**Hand-over after the customer visit: hand-launched flying spinner**

The customer is a toy brand that designs its own packaging and has its products made under contract. It wants a palm-sized spinner for children from eight up. The child holds it between finger and thumb, flicks it and lets go. It then flies on its own power, and a tilted throw brings it back. They expect to sell 500,000 a year.

What they need:

- No more than 90 mm across and 45 mm high, to suit small hands and their blister pack. No more than 20 g.
- Rated at 3.7 V and 3.8 W, with 0.08 h of running per charge. It should hold its height through the whole charge.
- Charging in 45 minutes or less from the 5 V lead they already stock. Its plug is micro USB B, so the socket's mouth is 6.9 × 1.85 mm.
- It stops by itself when caught.
- Coloured lights that show while it spins.

Safety and abuse:

- It goes to a toy test house under EN 71 and EN 62115. An 8.6 mm finger probe must not get through to any driven blade. A fingertip pressed on the guard with 10 N must not reach one either.
- The battery may be reachable only with tools.
- Children squeeze hard: allow for a 50 N pinch, not always central.
- It will hit walls and floors. Allow for drops from 1.4 m onto a hard floor.
- Use is indoors or in a dry garden.

The price is tight. They will pay at most 3.50 US dollars ex works, without packaging, and they pay for the tooling too, so they asked us to keep it simple. They don't plan to repair units. How it is built, and by whom, is up to us.

---

**What 20 grams asks of the air**

At the 20 g limit the toy needs 0.020 × 9.81 = 0.20 N of lift. Small blades are inefficient, so I want the largest swept circle that a guarded disc can hold. I settle on 80 mm across and 40 mm high, with a 69 mm propeller. The blade tips pass about 2.5 mm inside the nearest screw posts.

At the design mass of 18 g, lift is 0.18 N. The ideal power is 0.18^1.5 / √(2 × 1.2 × 0.00374) = 0.8 W. I estimate 1.85 W for the real propeller and the turning cage together.

Four small propellers with active steering are the obvious alternative. Inside a 90 mm disc with 5 mm of guard all round, four circles of 16.6 mm radius sweep 3,460 mm². One circle of 40 mm radius sweeps 5,030 mm². Four motors and four drivers also work against the 3.50 dollar price. One propeller wins.

**Letting the reaction do the spinning**

A single propeller twists whatever carries its motor. I let it. The child holds two caps joined by a fixed spindle, and the vaned cage turns round that spindle. The motor rides in the cage, so its reaction spins the cage anticlockwise while the propeller turns clockwise. The spin holds the attitude of the throw. Eight vanes, pitched about 50° near the centre and flatter toward the rim, make the turning cage push air down as well.

Battery, board, switch, socket and lights all ride in the cage, so no current has to cross a turning joint.

**One motor, geared down**

The spindle occupies the centre, so the motor stands 6 mm to one side. In hover the propeller turns at an estimated 13,050 rpm against the cage and takes about 1.4 mN·m. Direct drive would need all of that from the motor. That is twice the torque of the geared motor, and with the same winding about twice the current, 2.7 A. At about 0.65 Ω the winding would turn 2.7² × 0.65 = 4.7 W into heat, and the propeller takes 1.9 W: 0.1 Ah × 3.7 V / 6.6 W = 0.056 h, which misses the running time.

Nine teeth into twenty-one give 2.33:1. At module 0.4 the centres are 0.4 × 30 / 2 = 6 mm.

- Needed at the motor in hover: 0.65 mN·m.
- Given by a 7 × 16 mm coreless motor, wound for 64,500 rpm at 3.7 V and chopped down to 3.0 V by the controller: 0.7 mN·m at 36,800 rpm.
- At the wheel, with a tenth lost in the teeth: 0.7 × 2.33 × 0.9 = 1.5 mN·m.
- Tooth force: 1.4 / 4.2 = 0.33 N in hover, 1.3 / 1.8 = 0.72 N at most. Teeth of module 0.4 meshing over 2.2 mm then bend with about 0.72 / (0.4 × 2.2 × 0.3) = 3 MPa, where moist PA6 bears some 40 MPa. Wear at 30,000 rpm is to be tested.

The pinion is PA6 and the wheel acetal, both moulded. The blade roots dip to pass just over 1 mm under the pinion.

**Running on one steel pin**

Ball bearings would turn more freely, but the price rules them out. Bores moulded straight into the plastic would be too loose for such fine teeth. Four oil-filled bronze bushes, 2 × 3.5 × 2 mm, run on the spindle with 0.04 mm of diametral clearance: two in the wheel and two in the cage. The cage's pair spans 19.8 mm, which keeps it from rocking. Two hard stainless washers take the thrust at the rotor's ends, and a collar on the spindle takes it above the cage.

The pinch must not clamp these running faces. The lower cap therefore bottoms on the spindle's end, and the upper cap is moulded round its head. The squeeze passes through steel and leaves 0.5 mm of end float. A 50 N pinch 6.3 mm off centre bends the spindle with 315 N·mm. At its 1.9 mm tail, the thinnest section, that is at least 315 / 0.673 = 470 MPa, since the knurl's grooves thin it further. That calls for hardened 420 stainless, which yields at about 1,300 MPa. At the upper cap's edge, 12.5 mm off centre, the stress doubles to 930 MPa before the grooves are counted, so their depth and the ABS boss round the tail must still be worked out.

**Keeping fingers out and weight down**

The shells and hub cover are polypropylene. It bends instead of cracking when the toy hits a floor, and it is light: an estimated 7.6 g here would be 8.8 g in ABS. The caps are ABS, which is stiffer under the fingers and holds the knurled spindle.

Three rings guard the top and two the underside. The widest opening is 7.7 mm, between the lower rings. The lower spokes are only 0.9 mm wide, to let air out, but deepen from 1.8 to 2.8 mm toward the rim, where a fingertip bends them most.

**Moulds without slides**

At 500,000 a year the shells, cover, caps, propeller and gears are all injection moulded. Slides would add tool cost and cycle time, so both shells open straight up and down. The upper shell's parting follows the vanes, and thin webs fill the corners under the rings that steel could not leave. The rim's band is interrupted above each snap lug so that the mould can reach its barb. Windows in the lower shell do the same for the catches.

The spindle is cold headed, which forms collar and head without cutting, then knurled, hardened and ground.

**Battery, board and balance**

The cell is a 100 mAh lithium pouch pack, 6 × 11 × 20 mm. It stands on edge opposite the motor, so the two 3 g pieces roughly balance. Ribs hold its sides and a foam pad presses on its top. One PET film keeps it off the spindle and another keeps it off the socket.

The cell accepts a 2C charge, so I charge at 200 mA. A slower 1C cell would need over an hour. The chosen cell can deliver 2.5 A, and the controller holds the motor to that and to 5 W.

A round 25 mm FR4 board carries the parts on its underside. Only socket and switch are in the model yet. A motion sensor is to notice the flick and the catch. Seven soldered leads of 0.55 mm have enough slack to lift the board 10 mm; plugs would add weight. Four coloured LEDs sit on a flexible strip under one vane, at four radii, so the spin draws them out into rings.

Cooling air enters through the upper cap and the cover, runs down past the motor and leaves through the tower's floor.

**Closing the stack**

The tower's own bush goes in first, then motor with pinion, light strip and cell. The board is soldered above the tower and laid on its posts, and the cover is screwed down. The hub then drops upside down over the spindle, followed by washer, rotor and washer. Pressing on the lower cap locks everything. The lower shell snaps on, and four screws draw it tight.

To open the lower shell again, four screws come out and a small blade frees the snap lugs. The cell can be reached only after the lower cap is pulled off its knurl, which may spoil the fit, and the cover's three screws are out. I accept that, since units won't be repaired.

**Check against the brief**

The model below is still rated at 3.8 W. It can't be released until the customer has agreed to the higher power.

- Size: met, 80 mm across and 40 mm high against 90 and 45 mm.
- Mass: about 18 g estimated against 20 g, to be weighed with the board's small parts, which aren't drawn.
- Voltage: met, 3.7 V.
- Power of 3.8 W: missed on the estimate. Hover takes 1.1 A × 3.7 V = 4.1 W, and a climb 1.35 A × 3.7 V = 5.0 W. Held to 3.8 W the toy would sink, and I see no cheap way to save the difference, so I ask the customer: may it be rated at 5 W, to which the controller holds the motor?
- Running time of 0.08 h: to be tested. The fast winding takes 1.1 × 1.24 = 1.36 A in hover. Drawn straight from the cell, that would give only 0.1 / 1.36 = 0.07 h. So the controller chops fast enough for the current to run on through a flywheel diode, and the cell gives about 1.1 A. Steady hover then gives 0.1 / 1.1 = 0.09 h on nominal capacity, but climbing shortens it.
- Holding height through the whole charge: to be tested. Lift is about 1.2 times the weight on a full cell, but with a common 52,000 rpm motor the toy would sink slowly below about 3.6 V. The controller flies the cell down to 3.2 V, so the motor needs a winding 3.6 / 3.2 = 1.13 times as fast per volt, and a tenth more for losses and guesses: 1.13 × 1.1 = 1.24 times, or 64,500 rpm. With it the toy should hover down to 3.6 / 1.24 = 2.9 V, which leaves 0.3 V for the losses of the heavier current. That winding draws more current for the same torque, so height at 3.2 V, running time and motor heat must be tested with it.
- Return to the thrower: to be tested.
- Charging in 45 minutes: about 35 estimated, to be tested.
- Socket: met, 6.9 × 1.85 mm mouth.
- Stopping when caught: to be tested with the control software, which is still to be written.
- Lights: four LEDs shine up from the spinning cage; to be tested with the same software.
- Finger probe of 8.6 mm: met with the guards unbent, widest opening 7.7 mm; pressed hard, to be tested.
- Fingertip at 10 N: contact estimated at about 13 N, to be tested.
- Battery only with tools: met as assembled, three screws hold the cover above it; they must also hold after the drops.
- Pinch of 50 N: 6.3 mm off centre the upper cap should touch the cage at about 59 N, to be tested. At the cap's edge about half that is enough, so the 0.8 mm gap must grow or the spindle thicken.
- Drops from 1.4 m: not shown. The fall brings 0.018 × 9.81 × 1.4 = 0.25 J. At the 80 N that bends the spindle, the lower cap would have to give at least 0.25 / 80 = 0.003 m, or 3 mm. It needs a thicker spindle or a softer cap, then drop tests.
- EN 71 and EN 62115: to be tested.
- Price of 3.50 dollars: not costed; quotes for parts, tools and assembly are needed before release. One brushed motor, plain bushes and moulds without slides serve it.

Besides the pinch at the cap's edge, two weak spots remain. The hub is open to dust and water, so use in a dry garden isn't shown: gears and bushes need a dust baffle and a run in dust. A hard sideways blow on the lower cap, estimated at 80 N, will bend the spindle.

design.py (build123d, millimetres) builds the pieces and their assembly, and ends with product, the parts list, where each made piece names the folder of its shop programs. Its other words: bodies: what moves as one, the first standing still; joins: how the copies of a body hold; joints: a tree, each at 0 in the pose drawn; holds_by: the pair that keeps a setting, or hand, or load; flexible: thin and springy; stops: copies that meet at the end of a range; couples: gears, screws, belts and cables; cables: drawn only; order: each copy with the way it comes from, and how far; show: about six seconds of the product at work; yearly: how many are made in a year; spec: the ratings, loads, sizes and flows of such a product; drives: what moves each axis; balances: it walks, flies, swims or balances; tolerances: datums, sizes and fits that matter, by piece. Part 1 of 2:

FILE: design.py
"""Flying finger spinner: a vaned cage and a geared propeller that turn opposite ways on one spindle."""

import functools
import math

from build123d import *


# Heights count from the lower cap's underside, angles anticlockwise from +x.
draft = 1
lean = math.tan(math.radians(draft))
lead_in = 0.3
grip = 0.08  # interference of bushes, motor and propeller, each of which is also trapped
tail_grip, pinion_grip = 0.03, 0.05  # interference on the knurled shafts; their crests, which stand higher and bite, are drawn plain
play = 0.1  # room between mouldings that only locate each other

# Rim of both shells
band_r, band_z = 40, 16.1  # bumper band round the upper shell
ledge_z = 17.1
crest_in_r, crest_out_r, crest_z = 37.75, 38.65, 19.25
rim_r, rim_in_r = 39.85, 39.1
seam_z = 14.5
apron_r, apron_z = 39.6, 10.7  # where the lower shell starts to curl in
sole_r, sole_z, sole_t = 36.4, 7.4, 0.75
rim_a = 20  # first screw boss
rim_slots, rim_slot_span, rim_slot_z = 8, 28.5, 12.9
rim_screws, rim_screw_r = 4, 38.7
rim_boss_d, rim_post_d, rim_seat_z = 3.9, 3.1, 15.5
rim_pilot_z = 9.6
latch_a = rim_a + 45
latch_w, lug_w = 3.6, 3.1
lug_out_r, lug_t, lug_z = 38.95, 0.75, 9.2
barb = 0.5
catch_top_z = 13.1
catch_z = 10.75  # the wall is open under each catch bar
barb_z = catch_z - 0.25  # the lugs latch with room to spare, and the screws draw the shells tight
catch_in_r, latch_back_r = 39.1, 37.7

# Tower
tower_r, tower_in_r, tower_z = 13.5, 12.75, 35.4  # at the top
tower_waist_z = 26.5  # widest line, where the mould parts
floor_z, floor_top_z = 17.1, 18.0
usb_a, usb_notch_w, usb_notch_z = 270, 7.8, 29.9
switch_a, switch_notch_w, switch_notch_z = 175, 4.6, 30.9
key_angles, key_w = (47.5, 227.5), 1.5
strip_slot_x, strip_slot_w, strip_slot_y, strip_slot_z = 1.0, 5.2, -11.2, 25.6  # runs out through the floor
fin_t, fin_round = 0.72, 0.15  # at the top
fin_shape = ((13.2, 35.3), (14.6, 34.2, 2.2), (15.2, 27.1, 1.0), (16.6, 26.8), (16.6, 26.35), (13.2, 26.35))

# Upper grille: rings and vanes lie under one arched surface
arch_r, arch_crown_r, arch_z = 42, 14.2, 27.0
guard_radii, guard_w, guard_h = (16.7, 22.7, 31), 0.9, 1.0  # rings deep enough to fill
root_pad_r = 13.8
vanes, vane_a = 8, 22.5
vane_edge_w, vane_heel_w, vane_heel_h = 0.8, 0.6, 0.75
# Along the vane, its leading edge's sweep, its trailing edge's offset and height
vane_rows = ((11.5, 0, -7.0, 18.2), (17, 0, -7.0, 18.2), (23, 0, -6.8, 18.2), (27, 0, -6.2, 18.2), (31, 0.1, -5.3, 18.2), (35, 1.1, -3.9, 17.7), (38.8, 3.0, -2.0, 16.4))
vane_root_w, vane_root_l, vane_corner = 2.6, 17.3, 2.0
light_a = vane_a + 6 * 360 / vanes
light_windows, light_window_d = ((19.8, -2.7), (24.8, -2.4), (28.9, -2.0), (33.8, -1.5)), 2.2

# Lower grille
spokes, spoke_a, spoke_w = 8, 25, 0.9
spoke_depths = (1.8, 2.6, 2.8)  # at the inner ring, the middle ring and the root
spoke_root_z, spoke_root_w = 13.6, 0.78  # top of the root, which tapers for draft
low_ring_r, low_ring_z, low_ring_h = 30.3, 5.0, 1.2
eye_r, eye_z, eye_h = 21.7, 2.8, 2.1

# Finger caps
cap_wall = 0.95
cap_r, cap_z, cap_top_z = 12.5, 36.2, 40
dish_r, dish_depth = 8.4, 1.3
cap_slots, cap_spoke_w, cap_a = ((4.3, 5.8), (6.8, 7.9), (9.1, 11)), 3.1, 20
cap_vent_d, cap_slot_round = 1.0, 0.2
cap_boss_d, cap_rib_t, cap_rib_end_z = 6.2, 1.3, 37.2
wheel_r, wheel_h, wheel_t = 14, 4, 1.2
wheel_ring_r, wheel_hub_r, wheel_spokes, wheel_spoke_w = 8.8, 4.5, 8, 1.3
wheel_ribs, wheel_rib_t, wheel_rib_z = 4, 0.9, 3.2
wheel_boss_d = 4.5

# Spindle, bushes and thrust washers, from the bottom up
spindle_d, spindle_z, spindle_point = 2, 4.0, 0.2
tail_d, tail_l = 1.9, 4.6  # a straight knurl of 12 teeth, thin enough to pass the bushes
tail_band, tail_bore_band = (0, 0.05), (-0.05, 0.015)  # over the knurl's crests, and of the lower cap's bore: every tail bites into every cap
collar_d, collar_l, collar_proud = 3, 1.1, 0.1  # its underside is the upper thrust face
head_d, head_l = 3.8, 0.9  # knurled; the upper cap is moulded round it and under it
spindle_hole_d = 2.4
bush_d, bush_bore, bush_l, bush_proud = 3.5, 2.04, 2, 0.1
bush_boss_d = 4.9
washer_d, washer_bore, washer_t = 4, 2.1, 0.2
end_float = 0.25  # under the rotor and above the cage
lower_thrust_z, middle_thrust_z = 8.8, 15.5
rotor_z = lower_thrust_z + washer_t + end_float
head_z = tower_z + bush_proud + end_float
spindle_top_z = head_z + collar_l + head_l

# Gears
module, pinion_teeth, gear_teeth, shift, addendum, backlash = 0.4, 9, 21, 0.3, 0.9, 0.12
centres = module * (pinion_teeth + gear_teeth) / 2
ratio = gear_teeth / pinion_teeth
gear_z, gear_top_z, gear_recess_d = 14.4, 16.7, 5.5
pinion_z, pinion_l = 14.5, 2.5
pinion_bore_band = (-0.03, 0.03)  # every bore is tight on the motor's shaft
sleeve_d, sleeve_flats, sleeve_bead = 5.5, 5.0, 0.1

# Propeller
blades, blade_a = 3, 262
blade_z, blade_t = 12.0, 0.85
blade_edge_t = 0.76  # the trailing edge is as thick as the least wall that fills
blade_nose_r = 0.32  # rounds the leading edge from both sides
prop_hub_d, prop_hub_z = 7, 10.2
# Along the blade, its leading and trailing edge, how far it dips to pass under the pinion, its pitch angle and camber
blade_rows = ((2.8, -1.5, 1.6, 0.5, 28, 0.1), (7, -2.9, 3.5, 0.6, 25, 0.2), (14, -4.4, 5.2, 0.3, 19, 0.6), (21, -4.9, 5.8, 0, 15, 0.7), (28, -4.5, 5.2, 0, 12, 0.6), (32, -3.7, 4.1, 0, 10, 0.45), (34.8, -2.5, 2.7, 0, 9, 0.25))
prop_r = 34.5

# Motor, a 716 coreless
motor_a = 20
motor_d, motor_l, motor_shaft_d, motor_shaft_l = 7, 16, 0.8, 3.6
motor_tail_d, motor_tail_l = 6.9, 1.5
pocket_wall, pocket_h, pinion_hole_d = 0.85, 3.2, 5.0
steady_d, steady_l, steady_a = 1.6, 1.9, 40

# Cooling air comes in through the upper cap and the cover, runs down the motor, and leaves by the floor toward the propeller
# Radius, width, first angle from the motor's radius, and span of the arc slots: about the spindle in the cover, about the motor in the floor
cover_vents = (6, 2, (28, 118, 208, 298), 34)
floor_vents = (5.9, 1.4, (35, 250), 75)

# Cell, a 601118 pouch, and its bay, placed so that the cell balances the motor
cell_x, cell_y = -4.9, -0.5
cell_t, cell_h, pouch_l, cell_edge = 6, 11, 18, 2
cell_l = pouch_l + 2  # with its protection circuit and thermistor, taped to the end toward +y
cell_z, cell_face_x = floor_top_z + 0.5, cell_x + cell_t / 2
pad_w, pad_l, pad_t, pad_corner = 4, 14, 4, 1  # foam, drawn free; the board and its flat parts squeeze it by about a third along its whole length
shield_w, shield_h, shield_t = 4, 10.5, 0.25  # two films keep the pouch from the spindle and from the socket's shell
socket_shield_r = 9.6
rib_t, rib_h, rib_l, rib_y = 1.1, 7.5, 3, 5  # the ribs reach above the cell's centre

# Board, its posts and the cover
board_r, board_t, board_z = 12.5, 0.8, 32.6
board_slot_w = 7.6
posts, post_a, post_r, post_d = 3, 86, 10.6, 2.4
post_core_d, post_core_l = 1.3, 9
cover_r = tower_in_r - play
cover_t, cover_boss_d, cover_seat_z = 0.9, 3.9, 34.35
tab_step_x, tab_step = -1.6, 0.25  # left of this the tab over the socket steps back and bares the board's edge, where the charge light shines out
# Angle, width and floor height of the tower's notches for socket, switch and the cover's keys
tower_notches = ((usb_a, usb_notch_w, usb_notch_z), (switch_a, switch_notch_w, switch_notch_z), *((a, key_w, tower_z - cover_t) for a in key_angles))

# Tapping screws 1.2
screw_d, screw_head_d, screw_head_h = 1.2, 2.3, 1.0
screw_l = 5
pilot_d, clear_d, sink_d = 0.95, 1.5, 2.45

# Micro USB B socket, to the standard's mouth of 6.9 x 1.85
usb_mouth_w, usb_mouth_h, usb_wall, usb_l, usb_bevel, usb_front = 6.9, 1.85, 0.3, 5, 0.9, 13.3
usb_contacts, usb_pitch, usb_contact_w = 5, 0.65, 0.3

# Slide switch MSK-12C02, whose two pegs stand in holes of the board
switch_w, switch_l, switch_h, switch_front = 6.7, 2.7, 1.4, 11.3
knob_w, knob_h, knob_l, switch_travel = 1.3, 1.1, 3, 1.5
peg_d, peg_h, peg_hole_d, peg_pitch, peg_back = 0.75, 0.5, 0.9, 3, 1.27

# Flexible light strip
strip_w, strip_t, strip_end = 2.6, 0.15, 35.4
strip_fold_r, strip_tail = 12.8, ((0.6, 20.2), (3.3, 22), (3.3, 25.3), (-1.4, 25.3, 0.3))
clip_places, clip_l, clip_t, clip_bead = (23, 27, 31), 1.2, 0.8, 0.2  # the beads are low enough to strip off the core
led_l, led_w, led_h = 1.6, 0.8, 0.6

# Leads of 30 AWG and the holes in the board that they are soldered in: plus, minus, and the cell's thermistor between them
lead_d, lead_hole_d = 0.55, 0.8
cell_holes, motor_holes, strip_holes = ((7.2, 8.6), (3.7, 10.6), (5.5, 9.8)), ((5.5, 7.4), (3.4, 6.7)), ((5.7, -7.4), (5.7, -9.6))


def polar(r, a):
    return r * math.cos(math.radians(a)), r * math.sin(math.radians(a))


def arch(r):
    """Height of the upper grille's surface at a radius."""
    return arch_z - arch_r + math.sqrt(arch_r**2 - max(r - arch_crown_r, 0) ** 2)


def outline(points, plane=Plane.XZ):
    """A sketch through corners; a third number rounds that corner."""
    clockwise = sum(a[0] * b[1] - a[1] * b[0] for a, b in zip(points, [*points[1:], points[0]])) < 0
    with BuildSketch(plane) as sketch:
        with BuildLine():
            Polyline(*[p[:2] for p in (points[::-1] if clockwise else points)], close=True)
        make_face()
        for x, y, radius in (p for p in points if len(p) == 3):
            fillet(sketch.vertices().sort_by_distance((x, y, 0))[0], radius)
    return sketch.sketch


def across(a, r):
    """The plane square to a radius at an angle: x runs anticlockwise, y up, z outward."""
    return Plane((*polar(r, a), 0), x_dir=(*polar(1, a + 90), 0), z_dir=(*polar(1, a), 0))


def turned(points):
    """A solid turned about z from its half section."""
    with BuildPart() as solid:
        revolve(outline(points), Axis.Z)
    return solid.part


def pin(d, z0, z1, mouth=0.0, taper=0.0):
    """A round plug from z0, where it has a lead-in of mouth, to z1."""
    way, r = math.copysign(1, z1 - z0), d / 2
    start = [(r + mouth, z0), (r, z0 + way * mouth)] if mouth else [(r, z0)]
    return turned([(0, z0), *start, (r - taper * abs(z1 - z0), z1), (0, z1)])


def notch(a, width, z0, z1, r0, r1):
    """A block across a wall at an angle, which widens from z0 toward z1."""
    open_w = width / 2 + 2 * lean * abs(z1 - z0)
    with BuildPart() as block:
        extrude(outline([(-width / 2, z0), (width / 2, z0), (open_w, z1), (-open_w, z1)], across(a, r0)), r1 - r0)
    return block.part


def under_arch(r0, r1, z0, drop=0.0):
    """All that lies between two radii, above z0 and under the grille's surface less drop."""
    with BuildPart() as solid:
        with BuildSketch(Plane.XZ):
            with BuildLine():
                Polyline((arch_crown_r, arch_z - drop), (r0, arch_z - drop), (r0, z0), (r1, z0), (r1, arch(r1) - drop))
                RadiusArc((arch_crown_r, arch_z - drop), (r1, arch(r1) - drop), arch_r)
            make_face()
        revolve(axis=Axis.Z)
    return solid.part


def curtains(less=0.0):
    """The drafted walls from which the pads at the vanes' roots, the guard rings and the webs under them are cut."""
    top, foot = arch_z + 2, seam_z
    walls = [turned([(tower_in_r, foot), (root_pad_r - less + lean * (top - foot), foot), (root_pad_r - less, top), (tower_in_r, top)])]
    for r in guard_radii:
        walls.append(turned([(r + side * (guard_w / 2 - less + lean * (arch(r) - z)), z) for side, z in ((-1, foot), (1, foot), (1, top), (-1, top))]))
    return walls


def vane_loft(corners):
    """A solid along +x through one section for each row of the vane."""
    with BuildPart() as solid:
        loft([outline(corners(sweep, arch(math.hypot(u, sweep)), trail, z), Plane.YZ.offset(u)) for u, sweep, trail, z in vane_rows])
    return solid.part


def vane_section(sweep, top, trail, z):
    front, back = sweep + vane_edge_w / 2, sweep - vane_edge_w / 2
    return [(trail, z), (trail + vane_heel_w, z), (front, top - 0.65), (front, top + 1), (back, top + 1), (back, top - 0.15), (trail, z + vane_heel_h)]


def over_vane(past):
    """The corner above a vane, from inside its wall upward, reaching past its trailing edge."""
    top_z = arch_z + 1.5
    return vane_loft(lambda sweep, top, trail, z: [(trail - past, z + 0.35), (trail + 0.3, z + 0.35), (sweep, top - 0.4), (sweep, top_z), (trail - past - 2 * lean * (top_z - z), top_z)])


def root_relief(back=0.0):
    """What is taken from a vane's trailing side next to the tower, with draft toward the core."""

    def plan(z):
        less = back + lean * (z - floor_z)
        far, side, end, heel = vane_rows[0][2] - 2, -vane_root_w - less, vane_root_l - less, vane_rows[1][2] - 0.3 - less
        return outline([(9, side), (end, side, 0.5), (end, heel, vane_corner), (end + 3, heel), (end + 3, far), (9, far)], Plane.XY.offset(z))

    with BuildPart() as relief:
        loft([plan(floor_z), plan(arch_z + 2)], ruled=True)
    return relief.part


@functools.cache
def vane():
    """One vane along +x with its fin on the tower, and the webs that fill the corners under the rings."""
    with BuildPart() as webs:
        add(curtains())
        add(over_vane(0.15), mode=Mode.INTERSECT)
    sides = [(fin_t / 2 + lean * (tower_z - z), z) for z in (tower_z, floor_z)]
    with BuildPart() as fin:
        extrude(outline(fin_shape), fin_t, both=True)
        extrude(outline([(-half, z) for half, z in sides] + [(half, z) for half, z in sides[::-1]], Plane.YZ), guard_radii[1], mode=Mode.INTERSECT)
        fillet([edge for edge in fin.edges() if abs((edge @ 0.5).Y) > fin_t / 4 and (edge @ 0.5).X > tower_r and (edge @ 0.5).Z > fin_shape[3][1]], fin_round)
    with BuildPart() as blade:
        add(vane_loft(vane_section))
        add(webs.part)
        add(root_relief(), mode=Mode.SUBTRACT)
        add(under_arch(tower_in_r + 0.3, crest_in_r + 0.3, seam_z), mode=Mode.INTERSECT)
        add(fin.part)
    return blade.part


def guard_rings():
    with BuildPart() as rings:
        add(under_arch(tower_r, crest_in_r, seam_z))
        add(Compound(curtains()[1:]), mode=Mode.INTERSECT)
        for r in guard_radii:
            add(pin(2 * r + 3, seam_z - 1, arch(r) - guard_h), mode=Mode.SUBTRACT)
    return rings.part


def lug_lean(z):
    """The snap lugs lean outward toward their tips."""
    return lean * (ledge_z - z)


def latch_gap():
    """The gap in the band in front of a snap lug, through which the mould reaches its barb."""
    top_z = crest_z + 1
    with BuildPart() as gap:
        extrude(outline([(lug_out_r + lug_lean(barb_z), barb_z), (band_r + 2, barb_z), (band_r + 2, top_z), (lug_out_r + lug_lean(top_z), top_z)]), latch_w, both=True)
        add(notch(0, lug_w + 0.3, barb_z, top_z, crest_in_r, band_r + 2), mode=Mode.INTERSECT)
    return gap.part


def upper_rim():
    """Crest, bumper band and skirt, with the snap lugs and the screw bosses."""
    slant, tip_r = lean * (crest_z - band_z), lug_out_r + lug_lean(barb_z)
    lug = [(lug_out_r - lug_t, ledge_z - 0.2), (tip_r + barb, ledge_z - 0.2), (tip_r + barb, barb_z - 0.3), (tip_r - 0.15, lug_z), (lug_out_r - lug_t + lug_lean(lug_z), lug_z)]
    with BuildPart() as rim:
        revolve(outline([(crest_in_r + slant, band_z), (crest_in_r, crest_z, 0.15), (crest_out_r, crest_z, 0.3), (crest_out_r + slant, ledge_z), (band_r, ledge_z, 0.4), (band_r, band_z), (rim_r + slant, band_z), (rim_r, seam_z), (rim_in_r, seam_z), (rim_in_r - slant, band_z)]), Axis.Z)
        with BuildPart(mode=Mode.PRIVATE) as tongue:
            extrude(outline(lug), lug_w, both=True)
            add(notch(0, lug_w - 0.2, lug_z - 1, ledge_z, crest_in_r, rim_r), mode=Mode.INTERSECT)
        # Each lug hangs from a backing that bridges its gap
        with PolarLocations(0, rim_screws, latch_a):
            add(notch(0, latch_w + 1.5, seam_z, band_z + 0.3, crest_in_r + 0.15, rim_in_r + 0.2))
            add(tongue.part)
            add(latch_gap(), mode=Mode.SUBTRACT)
        with BuildPart(mode=Mode.PRIVATE) as scallop:
            with PolarLocations(rim_screw_r, rim_screws, rim_a):
                add(pin(rim_boss_d - 0.1, rim_seat_z, crest_z))
            add(pin(crest_in_r + crest_out_r, seam_z, tower_z), mode=Mode.INTERSECT)
        add(scallop.part)
        with PolarLocations(rim_screw_r, rim_screws, rim_a):
            add(turned([(0, seam_z), (rim_boss_d / 2, seam_z), (rim_boss_d / 2, ledge_z + 0.05, 0.3), (0, ledge_z + 0.05)]))
    return rim.part


def strip_slot():
    """The light strip's way into the tower, open at the bottom."""
    return Pos(strip_slot_x, 0) * notch(usb_a, strip_slot_w, strip_slot_z, floor_z - 1, -strip_slot_y, root_pad_r + 0.4)


def vents(r, width, starts, span, z0, z1):
    """Arc slots about the origin, from z0 to z1."""
    with BuildPart() as slots:
        with BuildSketch(Plane.XY.offset(z0)):
            for start in starts:
                SlotArc(CenterArc((0, 0), r, motor_a + start, span, mode=Mode.PRIVATE), width)
        extrude(amount=z1 - z0, dir=(0, 0, 1))
    return slots.part


def bush_seat(face_z, way):
    """The seat of a bush that goes in at face_z, along way (1 up, -1 down), with its shoulder."""
    return pin(bush_d - grip, face_z, face_z + way * (bush_l - bush_proud), 0.15)


def tower():
    """The chamber for motor, cell and board, with the lower bush's boss under its floor."""
    waist_r = tower_r + lean * (tower_z - tower_waist_z)
    boss_z = middle_thrust_z + washer_t + bush_proud
    pocket_z, bore_r = floor_top_z + pocket_h, (motor_d - grip) / 2
    bay_x, bay_y = cell_t / 2 + play, cell_l / 2 + 2 * play
    with BuildPart() as hub:
        revolve(outline([(0, floor_z), (waist_r - lean * (tower_waist_z - floor_z), floor_z, 0.5), (waist_r, tower_waist_z), (tower_r, tower_z), (tower_in_r, tower_z), (tower_in_r - lean * (tower_z - floor_top_z), floor_top_z), (0, floor_top_z)]), Axis.Z)
        add(pin(bush_boss_d, boss_z, floor_top_z + 0.45))
        add(bush_seat(boss_z, 1), mode=Mode.SUBTRACT)
        add(pin(spindle_hole_d, boss_z, pocket_z), mode=Mode.SUBTRACT)
        # Motor pocket, the hole that lets the pinion through, and the vents
        with Locations(polar(centres, motor_a)):
            add(turned([(bore_r, floor_top_z), (bore_r + pocket_wall + lean * pocket_h, floor_top_z), (bore_r + pocket_wall, pocket_z), (bore_r + lead_in / 2, pocket_z), (bore_r, pocket_z - lead_in)]))
            add(pin(pinion_hole_d, floor_z, floor_top_z), mode=Mode.SUBTRACT)
            add(vents(*floor_vents, floor_z, floor_top_z), mode=Mode.SUBTRACT)
        # Ribs round the cell and two sleepers under it
        with BuildSketch(Plane.XY.offset(floor_top_z)):
            with Locations(*[(cell_x + bay_x + rib_t / 2, side * rib_y) for side in (-1, 1)], *[(cell_x, cell_y + side * (bay_y + rib_l / 2)) for side in (-1, 1)]):
                Rectangle(rib_t, rib_l)
            with Locations((cell_x - bay_x, 0)):
                Rectangle(tower_in_r, rib_t, align=(Align.MAX, Align.CENTER))
            Circle(tower_in_r + 0.2, mode=Mode.INTERSECT)
        extrude(amount=rib_h, taper=draft)
        with Locations((cell_x, rib_y, floor_top_z), (cell_x, -rib_y, floor_top_z)):
            Box(cell_t - 1.6, rib_t, cell_z - floor_top_z, align=(Align.CENTER, Align.CENTER, Align.MIN))
        # Posts for board and cover, tied to the wall and cored from below
        with BuildSketch(Plane.XY.offset(board_z)) as post_tops:
            with PolarLocations(post_r, posts, post_a):
                Circle(post_d / 2)
                Rectangle(tower_in_r + 0.1 - post_r, post_d / 2, align=(Align.MIN, Align.CENTER))
        extrude(post_tops.sketch, board_z - floor_top_z, dir=(0, 0, -1), taper=-draft)
        with PolarLocations(post_r, posts, post_a):
            add(pin(pilot_d, board_z, cover_seat_z - screw_l - 0.8, 0.15, lean), mode=Mode.SUBTRACT)
            add(pin(post_core_d, floor_z, floor_z + post_core_l, taper=lean), mode=Mode.SUBTRACT)
        for a, width, z in tower_notches:
            add(notch(a, width, z, tower_z + 1, tower_in_r - 1, tower_r + 1), mode=Mode.SUBTRACT)
    return hub.part


def strip_offset(u):
    """Where the light strip's middle lies across its vane."""
    (u0, v0), (u1, v1) = light_windows[0], light_windows[-1]
    return v0 + (v1 - v0) * (u - u0) / (u1 - u0)


def vane_underside(v, sweep, top, trail, z):
    """Height of a vane section's underside at the offset v."""
    (v0, z0), (v1, z1) = vane_section(sweep, top, trail, z)[1:3]
    return z0 + (z1 - z0) * (v - v0) / (v1 - v0)


def strip_clips():
    """Pairs of beaded lips under the vane, between which the light strip is sprung."""
    with BuildPart() as clips:
        for u, sweep, trail, z in (row for row in vane_rows if row[0] in clip_places):
            row = sweep, arch(math.hypot(u, sweep)), trail, z
            for side in (-1, 1):
                edge = strip_offset(u) + side * (strip_w / 2 + 0.03)
                back, tip = edge + side * clip_t, edge - side * clip_bead
                seat, bead = (vane_underside(v, *row) - 3 * strip_t for v in (edge, tip))
                foot = min(seat, bead) - 0.7
                lip = [(back, foot), (edge, foot), (tip, bead - 0.3), (tip, bead), (edge, seat), (edge, seat + 0.9), (back, vane_underside(back, *row) + 0.3)]
                extrude(outline(lip, Plane.YZ.offset(u)), clip_l / 2, both=True)
    return clips.part


@functools.cache
def make_upper_shell():
    with BuildPart() as shell:
        add(tower())
        add(upper_rim())
        add(guard_rings())
        with PolarLocations(0, vanes, vane_a):
            add(vane())
        with PolarLocations(rim_screw_r, rim_screws, rim_a):
            add(pin(sink_d, rim_seat_z, arch_z, taper=-lean), mode=Mode.SUBTRACT)
            add(pin(clear_d, seam_z, rim_seat_z), mode=Mode.SUBTRACT)
        with Locations(Rot(0, 0, light_a)):
            add(strip_clips())
            with Locations(*light_windows):
                add(pin(light_window_d - 0.1, floor_z, arch_z + 1, taper=-lean), mode=Mode.SUBTRACT)
        add(strip_slot(), mode=Mode.SUBTRACT)
    return shell.part


def latch_undercut():
    """The window under a catch bar of the lower shell, through which a small blade frees the lug."""
    return notch(0, latch_w, catch_z, sole_z - 1, latch_back_r, rim_r + 1)


def latch_window():
    """The room for a snap lug in the lower shell: above the catch bar, behind it and under it."""
    with BuildPart() as room:
        add(latch_undercut())
        add(notch(0, latch_w, catch_top_z, seam_z + 1, latch_back_r, rim_r + 1))
        extrude(outline([(latch_back_r, catch_z), (catch_in_r, catch_z), (catch_in_r, catch_top_z - 0.6), (catch_in_r + lead_in, catch_top_z), (latch_back_r, catch_top_z)]), latch_w / 2, both=True)
    return room.part


def make_lower_shell():
    curl = 2.6
    sole_top_z = sole_z + sole_t
    with BuildPart() as shell:
        revolve(outline([(sole_r, sole_z), (apron_r - 0.3, sole_z, curl), (apron_r, apron_z), (rim_r - 0.05, apron_z), (rim_r, seam_z), (rim_in_r, seam_z), (rim_in_r - 0.15, apron_z), (rim_in_r - 0.45, sole_top_z, curl - sole_t), (sole_r, sole_top_z)]), Axis.Z)
        for r, z, h in ((low_ring_r, low_ring_z, low_ring_h), (eye_r, eye_z, eye_h)):
            revolve(outline([(r - spoke_w / 2, z, 0.2), (r + spoke_w / 2, z, 0.2), (r + spoke_w / 2, z + h), (r - spoke_w / 2, z + h)]), Axis.Z)
        with BuildPart(mode=Mode.PRIVATE) as spoke:
            path = ((eye_r, eye_z + 0.15), (low_ring_r, low_ring_z - 0.2), (sole_r + 0.3, sole_z + 0.1))
            with BuildSketch(Plane.XZ):
                with BuildLine():
                    keel = ThreePointArc(*path)
                    back = ThreePointArc(*[(r, z + h) for (r, z), h in zip(path, spoke_depths)])
                    Line(keel @ 0, back @ 0)
                    # The root runs on over the curl and up the wall
                    Polyline(keel @ 1, (rim_in_r - 1.2, sole_z + 0.8), (rim_in_r - 0.4, sole_z + 1.7), (rim_in_r + 0.05, apron_z + 0.5), (rim_in_r + 0.05, spoke_root_z), back @ 1)
                make_face()
            extrude(amount=spoke_w / 2, both=True)
            flank = [(spoke_w / 2, 0), (spoke_w / 2, sole_z), (spoke_root_w / 2, spoke_root_z)]
            extrude(outline([*flank, *[(-half, z) for half, z in flank[::-1]]], Plane.YZ), rim_r, dir=(1, 0, 0), mode=Mode.INTERSECT)
        with PolarLocations(0, spokes, spoke_a):
            add(spoke.part)
        # Screw posts stand on the curl and bulge through the wall above it
        with BuildPart(mode=Mode.PRIVATE) as post:
            with Locations((rim_screw_r, 0)):
                add(pin(rim_post_d, seam_z, sole_z + 0.3, taper=-lean))
            add(turned([(sole_r, sole_z + 0.4), (apron_r - 0.7, sole_z + 0.4, curl - 0.4), (apron_r - 0.35, apron_z), (rim_r + 1, apron_z), (rim_r + 1, seam_z), (sole_r, seam_z)]), mode=Mode.INTERSECT)
        with PolarLocations(0, rim_screws, rim_a):
            add(post.part)
        with PolarLocations(rim_screw_r, rim_screws, rim_a):
            add(pin(pilot_d, seam_z, rim_pilot_z, 0.15, lean), mode=Mode.SUBTRACT)
        with BuildPart(mode=Mode.PRIVATE) as slot:
            revolve(outline([(crest_out_r, rim_slot_z), (rim_r + 1, rim_slot_z), (rim_r + 1, ledge_z), (crest_out_r, ledge_z)]), Axis.Z, rim_slot_span)
        with PolarLocations(0, rim_slots, rim_a + 180 / rim_slots - rim_slot_span / 2):
            add(slot.part, mode=Mode.SUBTRACT)
        with PolarLocations(0, rim_screws, latch_a):
            add(latch_window(), mode=Mode.SUBTRACT)
    return shell.part


def make_hub_cover():
    under_z, board_top_z = tower_z - cover_t, board_z + board_t
    tab_r, tab_z = tower_r - play, board_z + play
    steady_r = (motor_tail_d + steady_d + play) / 2
    with BuildPart() as cover:
        # Tabs close the tower's notches above socket and switch, and two keys clock the cover
        for a, width, z in tower_notches:
            add(notch(a, width - play, z, tower_z, post_r, tower_r))
        add(turned([(cover_r, tab_z), (tab_r, tab_z), (tab_r, tower_z), (cover_r - 0.35, tower_z), (cover_r - 0.35, board_top_z + play), (cover_r, board_top_z + play)]), mode=Mode.INTERSECT)
        with BuildPart(mode=Mode.SUBTRACT):
            add(turned([(post_r, board_z), (tower_r, board_z), (tower_r, tower_z), (tab_r - tab_step, tower_z), (tab_r - tab_step, board_top_z + play), (post_r, board_top_z + play)]))
            with Locations((tab_step_x, -post_r, board_z)):
                Box(usb_notch_w, tower_r, tower_z, align=(Align.MAX, Align.MAX, Align.MIN), mode=Mode.INTERSECT)
        add(pin(2 * cover_r, under_z, tower_z))
        add(pin(bush_boss_d, under_z, board_z + 0.2))
        add(bush_seat(tower_z, -1), mode=Mode.SUBTRACT)
        add(pin(spindle_hole_d, board_z, tower_z), mode=Mode.SUBTRACT)
        add(vents(*cover_vents, under_z, tower_z), mode=Mode.SUBTRACT)
        # A pad keeps the motor in its pocket, and two pegs steady its tail against the boss
        with Locations(polar(centres, motor_a)):
            add(pin(2.5, under_z, floor_top_z + motor_l + 1.5 * play))
            with PolarLocations(steady_r, 2, motor_a - steady_a, 4 * steady_a):
                add(turned([(0, under_z), (steady_d / 2, under_z), (steady_d / 2, under_z - steady_l + lead_in), (steady_d / 2 - lead_in, under_z - steady_l), (0, under_z - steady_l)]))
        with PolarLocations(post_r, posts, post_a):
            add(pin(cover_boss_d, under_z, board_top_z))
            add(pin(sink_d, tower_z, cover_seat_z), mode=Mode.SUBTRACT)
            add(pin(clear_d, board_top_z, cover_seat_z), mode=Mode.SUBTRACT)
    return cover.part


def cap_top(r):
    """Height of the upper cap's top at a radius."""
    return cap_top_z - dish_depth * max(1 - (r / dish_r) ** 2, 0)


def on_top(edge):
    x, y, z = edge @ 0.5
    return z > cap_top(math.hypot(x, y)) - play


def dish(drop=0.0):
    """Three points on the upper cap's finger dish, from its middle outward."""
    return [(r, cap_top(r) - drop) for r in (0, dish_r / 2, dish_r)]


def make_upper_cap():
    skirt_r, under_z, boss_z = cap_r - cap_wall, cap_top_z - cap_wall, head_z + collar_proud
    with BuildPart() as cap:
        with BuildSketch(Plane.XZ) as section:
            with BuildLine():
                ThreePointArc(*dish())
                Polyline((dish_r, cap_top_z), (cap_r - 0.04, cap_top_z), (cap_r, cap_z), (skirt_r, cap_z), (skirt_r - 0.04, under_z), (dish_r, under_z))
                ThreePointArc(*dish(cap_wall))
                Line(dish()[0], dish(cap_wall)[0])
            make_face()
            fillet(section.vertices().sort_by_distance((cap_r, cap_top_z, 0))[0], 0.5)
            fillet(section.vertices().sort_by_distance((skirt_r, under_z, 0))[0], 0.3)
        revolve(axis=Axis.Z)
        # Ribs under the spokes lead the pinch to the boss
        with BuildPart(mode=Mode.PRIVATE) as rib:
            extrude(outline([(1, boss_z), (cap_boss_d / 2 + 1, boss_z), (skirt_r + 0.2, cap_rib_end_z), (skirt_r + 0.2, under_z + 0.3), (dish_r, under_z + 0.3), (1, under_z - dish_depth + 0.3)]), cap_rib_t / 2, both=True)
        with PolarLocations(0, 4, cap_a):
            add(rib.part)
        add(pin(cap_boss_d, boss_z, under_z - dish_depth + 0.5))
        add(Pos(0, 0, spindle_z) * make_spindle(), mode=Mode.SUBTRACT)
        add(pin(cap_vent_d, cap_z, cap_top_z), mode=Mode.SUBTRACT)
        with BuildSketch(Plane.XY.offset(cap_z)) as slots:
            for inner, outer in cap_slots[::-1]:
                Circle(outer)
                Circle(inner, mode=Mode.SUBTRACT)
            with PolarLocations(0, 2, cap_a, 180):
                Rectangle(2 * cap_r, cap_spoke_w, mode=Mode.SUBTRACT)
            fillet(slots.vertices(), 0.25)
        extrude(amount=cap_top_z, mode=Mode.SUBTRACT)
        fillet(cap.edges(Select.NEW).filter_by(on_top), cap_slot_round)
    return cap.part


def make_lower_cap():
    with BuildPart() as cap:
        revolve(outline([(0, 0), (wheel_r - 0.05, 0, 0.5), (wheel_r, wheel_h), (wheel_r - cap_wall, wheel_h), (wheel_r - cap_wall - 0.05, wheel_t), (wheel_boss_d / 2 + 0.1, wheel_t, 0.4), (wheel_boss_d / 2, lower_thrust_z), (0, lower_thrust_z)]), Axis.Z)
        with BuildSketch() as windows:
            Circle(wheel_r - cap_wall - 0.3)
            Circle(wheel_ring_r + wheel_spoke_w / 2, mode=Mode.SUBTRACT)
            Circle(wheel_ring_r - wheel_spoke_w / 2)
            Circle(wheel_hub_r, mode=Mode.SUBTRACT)
            with PolarLocations(0, wheel_spokes // 2, cap_a, 180):
                Rectangle(2 * wheel_r, wheel_spoke_w, mode=Mode.SUBTRACT)
            fillet(windows.vertices(), 0.5)
        extrude(amount=wheel_t, mode=Mode.SUBTRACT)
        # Every second spoke carries a rib from the boss to the skirt
        with PolarLocations((wheel_boss_d + 2 * wheel_r - 3 * cap_wall) / 4, wheel_ribs, cap_a + 360 / wheel_spokes):
            Box(wheel_r - wheel_boss_d / 2, wheel_rib_t, wheel_rib_z, align=(Align.CENTER, Align.CENTER, Align.MIN))
        # The spindle stands on a floor between its seat and the blind centre hole
        add(pin(tail_d - tail_grip, lower_thrust_z, spindle_z, lead_in), mode=Mode.SUBTRACT)
        add(pin(cap_vent_d + 0.1, 0, spindle_z - wheel_t, taper=lean), mode=Mode.SUBTRACT)
    return cap.part


def spindle_profile(stock=0.0):
    """Half section from the tail's end up, with stock to grind off the shank and that end."""
    tail_r, shank_r, head_r, under_head = tail_d / 2, spindle_d / 2 + stock, head_d / 2, head_z - spindle_z
    tail = [(0, -stock), (tail_r - spindle_point - stock, -stock), (tail_r, spindle_point), (tail_r, tail_l), (shank_r, tail_l + 3 * (shank_r - tail_r))]
    step, top = under_head + collar_l, under_head + collar_l + head_l
    return [*tail, (shank_r, under_head), (collar_d / 2, under_head), (collar_d / 2, step), (head_r, step), (head_r, top - spindle_point), (head_r - spindle_point, top), (0, top)]


def make_spindle():
    with BuildPart() as spindle:
        revolve(outline(spindle_profile()), Axis.Z)
    return spindle.part


def toothed(teeth, profile_shift, z):
    """The outline of an involute spur gear of 20 degrees, with a tooth on +x."""
    pitch_r, pressure = module * teeth / 2, math.radians(20)
    base_r, tip_r, root_r = pitch_r * math.cos(pressure), pitch_r + module * (addendum + profile_shift), pitch_r - module * (1.25 - profile_shift)
    thickness = module * (math.pi / 2 + 2 * profile_shift * math.tan(pressure)) - backlash / 2

    def half(r):
        angle = math.acos(min(base_r / r, 1))
        return math.degrees(thickness / (2 * pitch_r) + math.tan(pressure) - pressure - math.tan(angle) + angle)

    step = 360 / teeth
    with BuildSketch(Plane.XY.offset(z)) as gear:
        with BuildLine():
            for a in (k * step for k in range(teeth)):
                for side in (-1, 1):
                    ThreePointArc(*[polar(r, a + side * half(r)) for r in (base_r, (base_r + tip_r) / 2, tip_r)])
                    Line(polar(root_r, a + side * half(root_r)), polar(base_r, a + side * half(base_r)))
                ThreePointArc(*[polar(tip_r, a + side * half(tip_r)) for side in (-1, 0, 1)])
                ThreePointArc(polar(root_r, a + half(root_r)), polar(root_r, a + step / 2), polar(root_r, a + step - half(root_r)))
        make_face()
        fillet(gear.vertices().sort_by_distance((0, 0, 0))[: 2 * teeth], 0.3 * module)
    return gear.sketch


def make_gear_wheel():
    foot_z, web_z = rotor_z + bush_proud, middle_thrust_z - bush_proud
    bead_r, bead_z = sleeve_d / 2 + sleeve_bead, prop_hub_z - play
    with BuildPart() as gear:
        # The propeller is pushed over a bead at the sleeve's end, and can't slide back
        revolve(outline([(0, foot_z), (sleeve_flats / 2 - 0.15, foot_z), (bead_r, bead_z - 2 * sleeve_bead), (sleeve_d / 2, bead_z), (sleeve_d / 2, gear_z), (0, gear_z)]), Axis.Z)
        Box(sleeve_flats, prop_hub_d, 2 * gear_z, mode=Mode.INTERSECT)
        extrude(toothed(gear_teeth, -shift, gear_z), gear_top_z - gear_z, dir=(0, 0, 1))
        add(pin(gear_recess_d, web_z, gear_top_z), mode=Mode.SUBTRACT)
        add(bush_seat(foot_z, 1), mode=Mode.SUBTRACT)
        add(bush_seat(web_z, -1), mode=Mode.SUBTRACT)
        add(pin(spindle_hole_d + 0.4, foot_z, web_z), mode=Mode.SUBTRACT)
    return gear.part


def make_pinion():
    with BuildPart() as pinion:
        extrude(toothed(pinion_teeth, shift, 0), pinion_l, dir=(0, 0, 1))
        add(pin(motor_shaft_d - pinion_grip, pinion_l, 0, 0.15), mode=Mode.SUBTRACT)
    return pinion.part


def blade_line(lead, trail, dip, pitch, camber):
    """Leading edge, middle and trailing edge of a blade section's mean line."""
    z, rise = blade_z - dip, (trail - lead) / 2 * math.tan(math.radians(pitch))
    return (lead, z + rise), ((lead + trail) / 2, z + camber), (trail, z - rise)


def blade():
    with BuildPart() as solid:
        for u, *row in blade_rows:
            with BuildSketch(Plane.YZ.offset(u)) as section:
                with BuildLine():
                    back, face = (ThreePointArc(*[(v, z + side * t / 2) for (v, z), t in zip(blade_line(*row), (blade_edge_t, blade_t, blade_edge_t))]) for side in (1, -1))
                    Line(back @ 0, face @ 0)
                    Line(back @ 1, face @ 1)
                make_face()
                fillet(section.vertices().group_by(Axis.X)[0], blade_nose_r)
        loft()
        add(pin(2 * prop_r, 0, tower_z), mode=Mode.INTERSECT)
    return solid.part


def make_propeller():
    with BuildPart() as propeller:
        add(pin(prop_hub_d, gear_z, prop_hub_z, taper=lean))
        with PolarLocations(0, blades):
            add(blade())
        # Two flats take the torque from the gear's sleeve
        with BuildSketch(Plane.XY.offset(prop_hub_z)):
            Circle((sleeve_d - grip) / 2)
            Rectangle(sleeve_flats - grip, sleeve_d, mode=Mode.INTERSECT)
        extrude(amount=gear_z - prop_hub_z, mode=Mode.SUBTRACT)
        add(pin(sleeve_flats - 0.2, gear_z, gear_z - 0.6, 0.45), mode=Mode.SUBTRACT)
    return propeller.part


def make_main_board():
    with BuildPart() as board:
        with BuildSketch() as plan:
            Circle(board_r)
            # One slot clears the cover's boss, the motor and its leads
            neck = bush_boss_d / 2 + 0.15
            slot = [(-neck, -neck, neck - 0.5), (1, -neck, 1), (4, -board_slot_w / 2, 1), (board_r + 1, -board_slot_w / 2)]
            add(outline([*slot, *[(x, -y, *round_) for x, y, *round_ in slot[::-1]]], Plane.XY), rotation=motor_a, mode=Mode.SUBTRACT)
            fillet(plan.vertices().sort_by(Axis((0, 0, 0), (*polar(1, motor_a), 0)))[-2:], 1)
            with PolarLocations(post_r, posts, post_a):
                Circle(clear_d / 2, mode=Mode.SUBTRACT)
            with PolarLocations(switch_front - peg_back, 1, switch_a):
                with GridLocations(0, peg_pitch, 1, 2):
                    Circle(peg_hole_d / 2, mode=Mode.SUBTRACT)
        extrude(amount=board_t)
    return board.part


def make_cell_pad():
    with BuildPart() as pad:
        with BuildSketch():
            RectangleRounded(pad_w, pad_l, pad_corner)
        extrude(amount=pad_t)
    return pad.part


def make_cell_shield():
    with BuildPart() as shield:
        with BuildSketch():
            RectangleRounded(shield_w, shield_h, pad_corner)
        extrude(amount=shield_t)
    return shield.part


def make_cell():
    with BuildPart() as cell:
        with BuildSketch():
            RectangleRounded(cell_t, cell_l, cell_edge)
        extrude(amount=cell_h)
        fillet(cell.edges().group_by(Axis.Z)[0] + cell.edges().group_by(Axis.Z)[-1], 0.8)
    return cell.part


def make_motor():
    """Can and end cap; the front face is z = 0 and the shaft points down."""
    r, bore_r = motor_d / 2, motor_shaft_d / 2 + 0.02
    return turned([(bore_r, -0.5), (1, -0.5), (1, 0), (r, 0, 0.3), (r, motor_l - motor_tail_l), (motor_tail_d / 2, motor_l - motor_tail_l), (motor_tail_d / 2, motor_l, 0.3), (0, motor_l), (0, motor_l - 2), (bore_r, motor_l - 2)])


def make_motor_shaft():
    return pin(motor_shaft_d, -motor_shaft_l, motor_l - 2.05)


def make_bush():
    with BuildPart() as bush:
        with BuildSketch():
            Circle(bush_d / 2)
            Circle(bush_bore / 2, mode=Mode.SUBTRACT)
        extrude(amount=bush_l)
        chamfer(bush.edges().filter_by(GeomType.CIRCLE), 0.1)
    return bush.part


def make_thrust_washer():
    with BuildPart() as washer:
        with BuildSketch():
            Circle(washer_d / 2)
            Circle(washer_bore / 2, mode=Mode.SUBTRACT)
        extrude(amount=washer_t)
    return washer.part

def make_screw():
    r, head_r = screw_d / 2, screw_head_d / 2
    with BuildPart() as screw:
        revolve(outline([(0, -screw_l), (0.1, -screw_l), (r, 0.8 * screw_d - screw_l), (r, 0), (head_r, 0), (head_r, 0.55), (0.75, screw_head_h), (0, screw_head_h)]), Axis.Z)
        with BuildSketch(Plane.XY.offset(screw_head_h)):
            Rectangle(1.3, 0.3)
            Rectangle(0.3, 1.3)
        extrude(amount=-0.6, mode=Mode.SUBTRACT)
    return screw.part


def make_usb_socket():
    """The mouth is at x = 0 and faces +x; the socket hangs under z = 0."""

    def mouth(wall):
        w, top, low = usb_mouth_w / 2 + wall, wall - usb_wall, -usb_wall - usb_mouth_h - wall
        bevel = usb_bevel + 0.6 * wall
        return outline([(-w, low, 0.2 + wall), (w, low, 0.2 + wall), (w, top - bevel), (w - bevel, top), (bevel - w, top), (-w, top - bevel)], Plane.YZ)

    with BuildPart() as socket:
        extrude(mouth(usb_wall), usb_l, dir=(-1, 0, 0))
        extrude(mouth(0), usb_l - 1.4, dir=(-1, 0, 0), mode=Mode.SUBTRACT)
        with Locations((-0.7, 0, -usb_wall - usb_mouth_h + 0.55)):
            Box(usb_l - 1.5, 5, 0.6, align=(Align.MAX, Align.CENTER, Align.CENTER))
            # The contacts lie in grooves of the tongue
            with GridLocations(0, usb_pitch, 1, usb_contacts):
                with Locations((0, 0, 0.15)):
                    Box(usb_l - 2.5, usb_contact_w, 0.2, align=(Align.MAX, Align.CENTER, Align.MIN), mode=Mode.SUBTRACT)
    return socket.part


def make_switch():
    """The front is at x = 0 and faces +x; the switch hangs under z = 0."""
    with BuildPart() as switch:
        Box(switch_l, switch_w, switch_h, align=(Align.MAX, Align.CENTER, Align.MAX))
        with Locations((0, 0, -switch_h / 2)):
            Box(switch_l - 0.7, knob_w + switch_travel, knob_h + 0.06, align=(Align.MAX, Align.CENTER, Align.CENTER), mode=Mode.SUBTRACT)
        with Locations((-peg_back, 0)):
            with GridLocations(0, peg_pitch, 1, 2):
                Cylinder(peg_d / 2, peg_h, align=(Align.CENTER, Align.CENTER, Align.MIN))
    return switch.part


def make_switch_slider():
    with BuildPart() as slider:
        with Locations((knob_l, 0, -switch_h / 2)):
            Box(knob_l + switch_l - 0.73, knob_w, knob_h, align=(Align.MAX, Align.CENTER, Align.CENTER))
    return slider.part


def make_light_strip():
    """Drawn as it lies under its vane, with the tail folded across the tower's slot. Its LEDs stand in the windows and keep it from flying outward."""
    drop = 1.5 * strip_t
    with BuildPart() as band:
        for u, sweep, trail, z in vane_rows:
            edges = [strip_offset(u) + side * strip_w / 2 for side in (-1, 1)]
            low, high = [(v, vane_underside(v, sweep, arch(math.hypot(u, sweep)), trail, z) - 0.01) for v in edges]
            add(outline([low, high, (high[0], high[1] - drop), (low[0], low[1] - drop)], Plane.YZ.offset(u)))
        loft()
        split(bisect_by=Plane.YZ.offset(strip_end), keep=Keep.BOTTOM)
        for u, v in light_windows:
            (on_strip, normal), *_ = sorted(band.part.find_intersection_points(Axis((u, v, 0), (0, 0, 1))), key=lambda hit: -hit[0].Z)
            with Locations(Plane(on_strip - normal * strip_t / 2, x_dir=Vector(0, 1, 0).cross(normal), z_dir=normal)):
                Box(led_l, led_w, led_h, align=(Align.CENTER, Align.CENTER, Align.MIN))
    fold = across(usb_a, strip_fold_r)
    with BuildPart() as strip:
        add(band.part, rotation=(0, 0, light_a))
        split(bisect_by=fold)
        extrude(outline(strip_tail, fold), strip_t)
    return strip.part


motor_at = Pos(*polar(centres, motor_a), floor_top_z)
pinion_turn = motor_a + 180 + 180 / pinion_teeth - ratio * (blade_a - motor_a)
switch_at = Rot(0, 0, switch_a) * Pos(switch_front, 0, board_z)
bush_heights = (rotor_z, middle_thrust_z - bush_l, middle_thrust_z + washer_t, tower_z + bush_proud - bush_l)

up, down = [0, 0, 1], [0, 0, -1]


def copies(name, count):
    return [f"{name}-{k + 1}" for k in range(count)]


screws = copies("Screw", rim_screws + posts)


def by_motor(out, aside, z):
    """A point given along the radius through the motor and across it."""
    return tuple(Vector(out, aside, z).rotate(Axis.Z, motor_a))


def lead(colour, points, heading, hole):
    """A lead that leaves its first point along heading, and rises into a hole in the board."""
    points = [*points, (*hole, board_z)]
    ways = [heading, *(tuple((Vector(b) - Vector(a)).normalized()) for a, b in zip(points, points[2:])), up]
    return {"d": lead_d, "finish": f"{colour} plastic", "through": [["cage", point, way] for point, way in zip(points, ways)]}


if __name__ == "__main__":
    bush, washer, screw, shield = make_bush(), make_thrust_washer(), make_screw(), make_cell_shield()
    assembly = Compound(children=[
        Location() * make_lower_cap(),  # Lower cap-1
        Location() * make_upper_cap(),  # Upper cap-1
        Location((0, 0, spindle_z)) * make_spindle(),  # Spindle-1
        *[Location((0, 0, z)) * washer for z in (lower_thrust_z, middle_thrust_z)],  # Thrust washer
        Location() * make_upper_shell(),  # Upper shell-1
        Location() * make_lower_shell(),  # Lower shell-1
        Location() * make_hub_cover(),  # Hub cover-1
        *[Location((0, 0, z)) * bush for z in bush_heights],  # Bush
        Rot(0, 0, blade_a) * make_gear_wheel(),  # Gear wheel-1
        Rot(0, 0, blade_a) * make_propeller(),  # Propeller-1
        motor_at * make_motor(),  # Motor-1
        motor_at * make_motor_shaft(),  # Motor shaft-1
        motor_at * Location((0, 0, pinion_z - floor_top_z), pinion_turn) * make_pinion(),  # Pinion-1
        Location((cell_x, cell_y, board_z - pad_t)) * make_cell_pad(),  # Cell pad-1
        Location((cell_x, cell_y, cell_z)) * make_cell(),  # Cell-1
        Location(Plane.YZ.offset(cell_face_x)) * Pos(0, cell_z + cell_h / 2) * shield,  # Cell shield-1
        Rot(0, 0, usb_a) * Pos(socket_shield_r, 0, board_z - usb_mouth_h - 2 * usb_wall - shield_t) * shield,  # Cell shield-2
        Location((0, 0, board_z)) * make_main_board(),  # Main board-1
        Rot(0, 0, usb_a) * Pos(usb_front, 0, board_z) * make_usb_socket(),  # USB socket-1
        switch_at * make_switch(),  # Switch-1
        switch_at * Pos(0, -switch_travel / 2) * make_switch_slider(),  # Switch slider-1
        Location() * make_light_strip(),  # LED strip-1
        *[place * Pos(0, 0, rim_seat_z) * screw for place in PolarLocations(rim_screw_r, rim_screws, rim_a)],  # Screw
        *[place * Pos(0, 0, cover_seat_z) * screw for place in PolarLocations(post_r, posts, post_a)],  # Screw
    ])

product = {
    "name": "Flying finger spinner",
    "yearly": 500000,
    "pieces": {
        "Upper shell": {"folder": "upper_shell", "material": "PP", "finish": "gloss black plastic"},
        "Lower shell": {"folder": "lower_shell", "material": "PP", "finish": "gloss black plastic"},
        "Hub cover": {"folder": "hub_cover", "material": "PP", "finish": "#26272a plastic"},
        "Upper cap": {"folder": "upper_cap", "material": "ABS", "finish": "#2b2d30 plastic"},
        "Lower cap": {"folder": "lower_cap", "material": "ABS", "finish": "#2b2d30 plastic"},
        "Propeller": {"folder": "propeller", "material": "PP", "finish": "#e4e4e8 plastic"},
        "Gear wheel": {"folder": "gear_wheel", "material": "acetal (POM)", "finish": "white plastic"},
        "Pinion": {"folder": "pinion", "material": "PA6", "finish": "#efe9d8 plastic"},
        "Spindle": {"folder": "spindle", "material": "stainless steel 420", "finish": "stainless steel"},
        "Main board": {"folder": "main_board", "material": "FR4", "finish": "#1d6b3f plastic"},
        "Cell pad": {"folder": "cell_pad", "material": "foam", "finish": "black foam"},
        "Cell shield": {"folder": "cell_shield", "material": "PET", "finish": "#d9a520 plastic"},
        "Bush": {"bought": "oil-filled sintered bronze bush 2 x 3.5 x 2", "material": "sintered bronze", "finish": "bronze", "grams": 0.085},
        "Thrust washer": {"bought": "hard-rolled stainless shim washer 2.1 x 4 x 0.2", "material": "stainless spring steel 301", "finish": "stainless steel", "grams": 0.014},
        "Motor": {"bought": "coreless DC motor 716, 3.7 V 5 W, 64500 rpm, knurled shaft", "material": "steel", "finish": "nickel", "grams": 2.93},
        "Motor shaft": {"bought": "coreless DC motor 716, 3.7 V 5 W, 64500 rpm, knurled shaft", "material": "steel", "finish": "steel", "grams": 0.07},
        "Cell": {"bought": "lithium polymer pouch cell 601118, 3.7 V 100 mAh, 25C discharge, 2C charge, with protection circuit and 10k NTC thermistor, pack 6 x 11 x 20", "finish": "aluminium", "grams": 3.0},
        "USB socket": {"bought": "micro USB B socket, surface mount, 5 V 1.8 A", "material": "stainless steel 304", "finish": "nickel", "inside": "black plastic", "grams": 0.2},
        "Switch": {"bought": "slide switch MSK-12C02 with detent, 3 mm handle, 12 V 0.05 A", "finish": "nickel", "grams": 0.06},
        "Switch slider": {"bought": "slide switch MSK-12C02 with detent, 3 mm handle, 12 V 0.05 A", "finish": "#d2b08c plastic", "grams": 0.01},
        "LED strip": {"bought": "flexible LED strip, 4 colours with resistors, 3.7 V 0.15 W", "finish": "#c9a57a plastic", "grams": 0.06, "flexible": True},
        "Screw": {"bought": f"TAPPING {screw_d}x{screw_l}", "finish": "blackened steel"},
    },
    "bodies": {
        # The washers float on the spindle between the running faces, and are counted with it
        "grip": ["Lower cap-1", "Upper cap-1", "Spindle-1", *copies("Thrust washer", 2)],
        "cage": ["Upper shell-1", "Lower shell-1", "Hub cover-1", "Bush-3", "Bush-4", "Motor-1", "Cell-1", "Cell pad-1", *copies("Cell shield", 2), "Main board-1", "USB socket-1", "Switch-1", "LED strip-1", *screws],
        "rotor": ["Propeller-1", "Gear wheel-1", "Bush-1", "Bush-2"],
        "armature": ["Motor shaft-1", "Pinion-1"],
        "slider": ["Switch slider-1"],
    },
    "joins": [
        ["Upper cap-1", "Spindle-1", "overmould"], ["Lower cap-1", "Spindle-1", "press"],
        ["Bush-1", "Gear wheel-1", "press"], ["Bush-2", "Gear wheel-1", "press"], ["Bush-3", "Upper shell-1", "press"], ["Bush-4", "Hub cover-1", "press"],
        # The propeller also springs over the sleeve's bead, and the cover also holds the motor's tail
        ["Propeller-1", "Gear wheel-1", "press"], ["Motor-1", "Upper shell-1", "press"],
        ["Pinion-1", "Motor shaft-1", "press"],
        ["Lower shell-1", "Upper shell-1", "snap"],
        ["USB socket-1", "Main board-1", "solder"], ["Switch-1", "Main board-1", "solder"],
        ["Cell pad-1", "Cell-1", "glue"], ["Cell shield-1", "Cell-1", "glue"], ["Cell shield-2", "USB socket-1", "glue"], ["LED strip-1", "Upper shell-1", "snap"],
    ],
    "joints": [
        {"name": "cage", "type": "hinge", "on": "grip", "moves": "cage", "at": [0, 0, tower_waist_z], "axis": [0, 0, 1]},
        # The rotor's bushes run on the spindle; its turn counts against the cage, which carries the motor
        {"name": "propeller", "type": "hinge", "on": "cage", "moves": "rotor", "at": [0, 0, blade_z], "axis": [0, 0, -1]},
        {"name": "motor", "type": "hinge", "on": "cage", "moves": "armature", "at": [*polar(centres, motor_a), floor_top_z + motor_l / 2], "axis": [0, 0, -1]},
        {"name": "switch", "type": "slide", "on": "cage", "moves": "slider", "at": [*polar(switch_front, switch_a), board_z - switch_h / 2], "axis": [*polar(1, switch_a + 90), 0], "range": [0, switch_travel], "holds_by": ["Switch slider-1", "Switch-1"]},
    ],
    "stops": [{"joint": "switch", "at": end, "between": ["Switch slider-1", "Switch-1"]} for end in (0, switch_travel)],
    "couples": [{"follows": "motor", "drive": "propeller", "ratio": -ratio, "between": ["Pinion-1", "Gear wheel-1"]}],
    # Chopped down to 3.0 V the motor gives 0.7 mN m at 36800 rpm, and 1.3 mN m at the cell's limit of 2.5 A; the gears pass nine tenths.
    # Hover takes 0.65 mN m: the propeller turns at 10700 rpm, and the reaction turns the cage the other way at 2350 rpm.
    "drives": [{"joint": "propeller", "by": ["Motor-1", "Motor shaft-1"], "rated": 0.0007 * ratio * 0.9, "peak": 0.0013 * ratio * 0.9, "speed": 36800 * 6 / ratio}],
    "balances": True,
    # Rails: VBUS 5 V 0.21 A from the socket to the charge light and the charger, which gives 0.2 A and reads the cell's own thermistor by the white lead.
    # VBAT 3.7 V from the cell: 1.1 A in hover and 1.35 A in a climb. The controller reads the motor's current on a shunt and holds it to 2.5 A, and its power to 5 W.
    # The cell's own circuit cuts it off at a short, and when it is full or empty.
    # VSW, which is VBAT behind the slide switch, 47 mA. +3V0 from the regulator on VSW, 6 mA.
    # Motor: from VBAT by two leads to the transistor Q1, with a flywheel diode. The switch is the stop: without VSW a resistor holds Q1 shut.
    # LED strip: from VSW by two leads to Q2. Motion sensor and barometer are on the board. All of it turns with the cage.
    # The controller's program starts the motor at a flick, and cuts it after 10 s, when the spin falls, at a stall, under 3.2 V and while VBUS is there; it is left out
    # Each lead has a loop of slack, so that the board lifts 10 mm clear of the tower
    "cables": [
        lead("red", [(cell_face_x, 7.3, 26.5), (0, 7.3, 24.4), (0.4, 7.4, 21.6), (3.6, 8, 19.6), (6.9, 8.5, 22.4), (7.2, 8.6, 27)], (1, 0, 0), cell_holes[0]),
        lead("black", [(cell_face_x, 7.3, 28.3), (1.6, 7.2, 26), (1.8, 7.2, 23.4), (2.8, 8.9, 21.5), (3.7, 10.6, 23.6), (3.7, 10.7, 28)], (1, 0, 0), cell_holes[1]),
        lead("white", [(cell_face_x, 7.3, 27.4), (0.85, 7.3, 25.1), (1.15, 7.4, 22.4), (3.2, 8.5, 20.5), (5.3, 9.7, 22.8), (5.5, 9.8, 27.5)], (1, 0, 0), cell_holes[2]),
        lead("red", [by_motor(9.2, 0.9, 33.3), by_motor(11.1, 0.9, 31.2), by_motor(10.9, 1.3, 28.6), by_motor(9.5, 3.2, 26.9), by_motor(7.9, 4.9, 28.8)], (*polar(1, motor_a), 0), motor_holes[0]),
        lead("blue", [by_motor(9.2, -0.9, 33.3), by_motor(11.2, -0.9, 31), by_motor(11.1, -0.4, 26.6), by_motor(9, 3.3, 24.3), by_motor(5.9, 4.9, 26.8)], (*polar(1, motor_a), 0), motor_holes[1]),
        lead("red", [(0.2, -strip_fold_r, 24.2), (0.3, -8, 23), (1.2, -4.4, 22.6), (3.8, -3.6, 23.6), (5.5, -5.8, 26), (5.7, -7.3, 29.5)], (0, 1, 0), strip_holes[0]),
        lead("black", [(2.2, -strip_fold_r, 24.2), (2, -9.4, 22.4), (2, -6.2, 20.8), (4.2, -4.9, 20.6), (5.7, -7.6, 22.4), (5.7, -9.5, 27)], (0, 1, 0), strip_holes[1]),
    ],
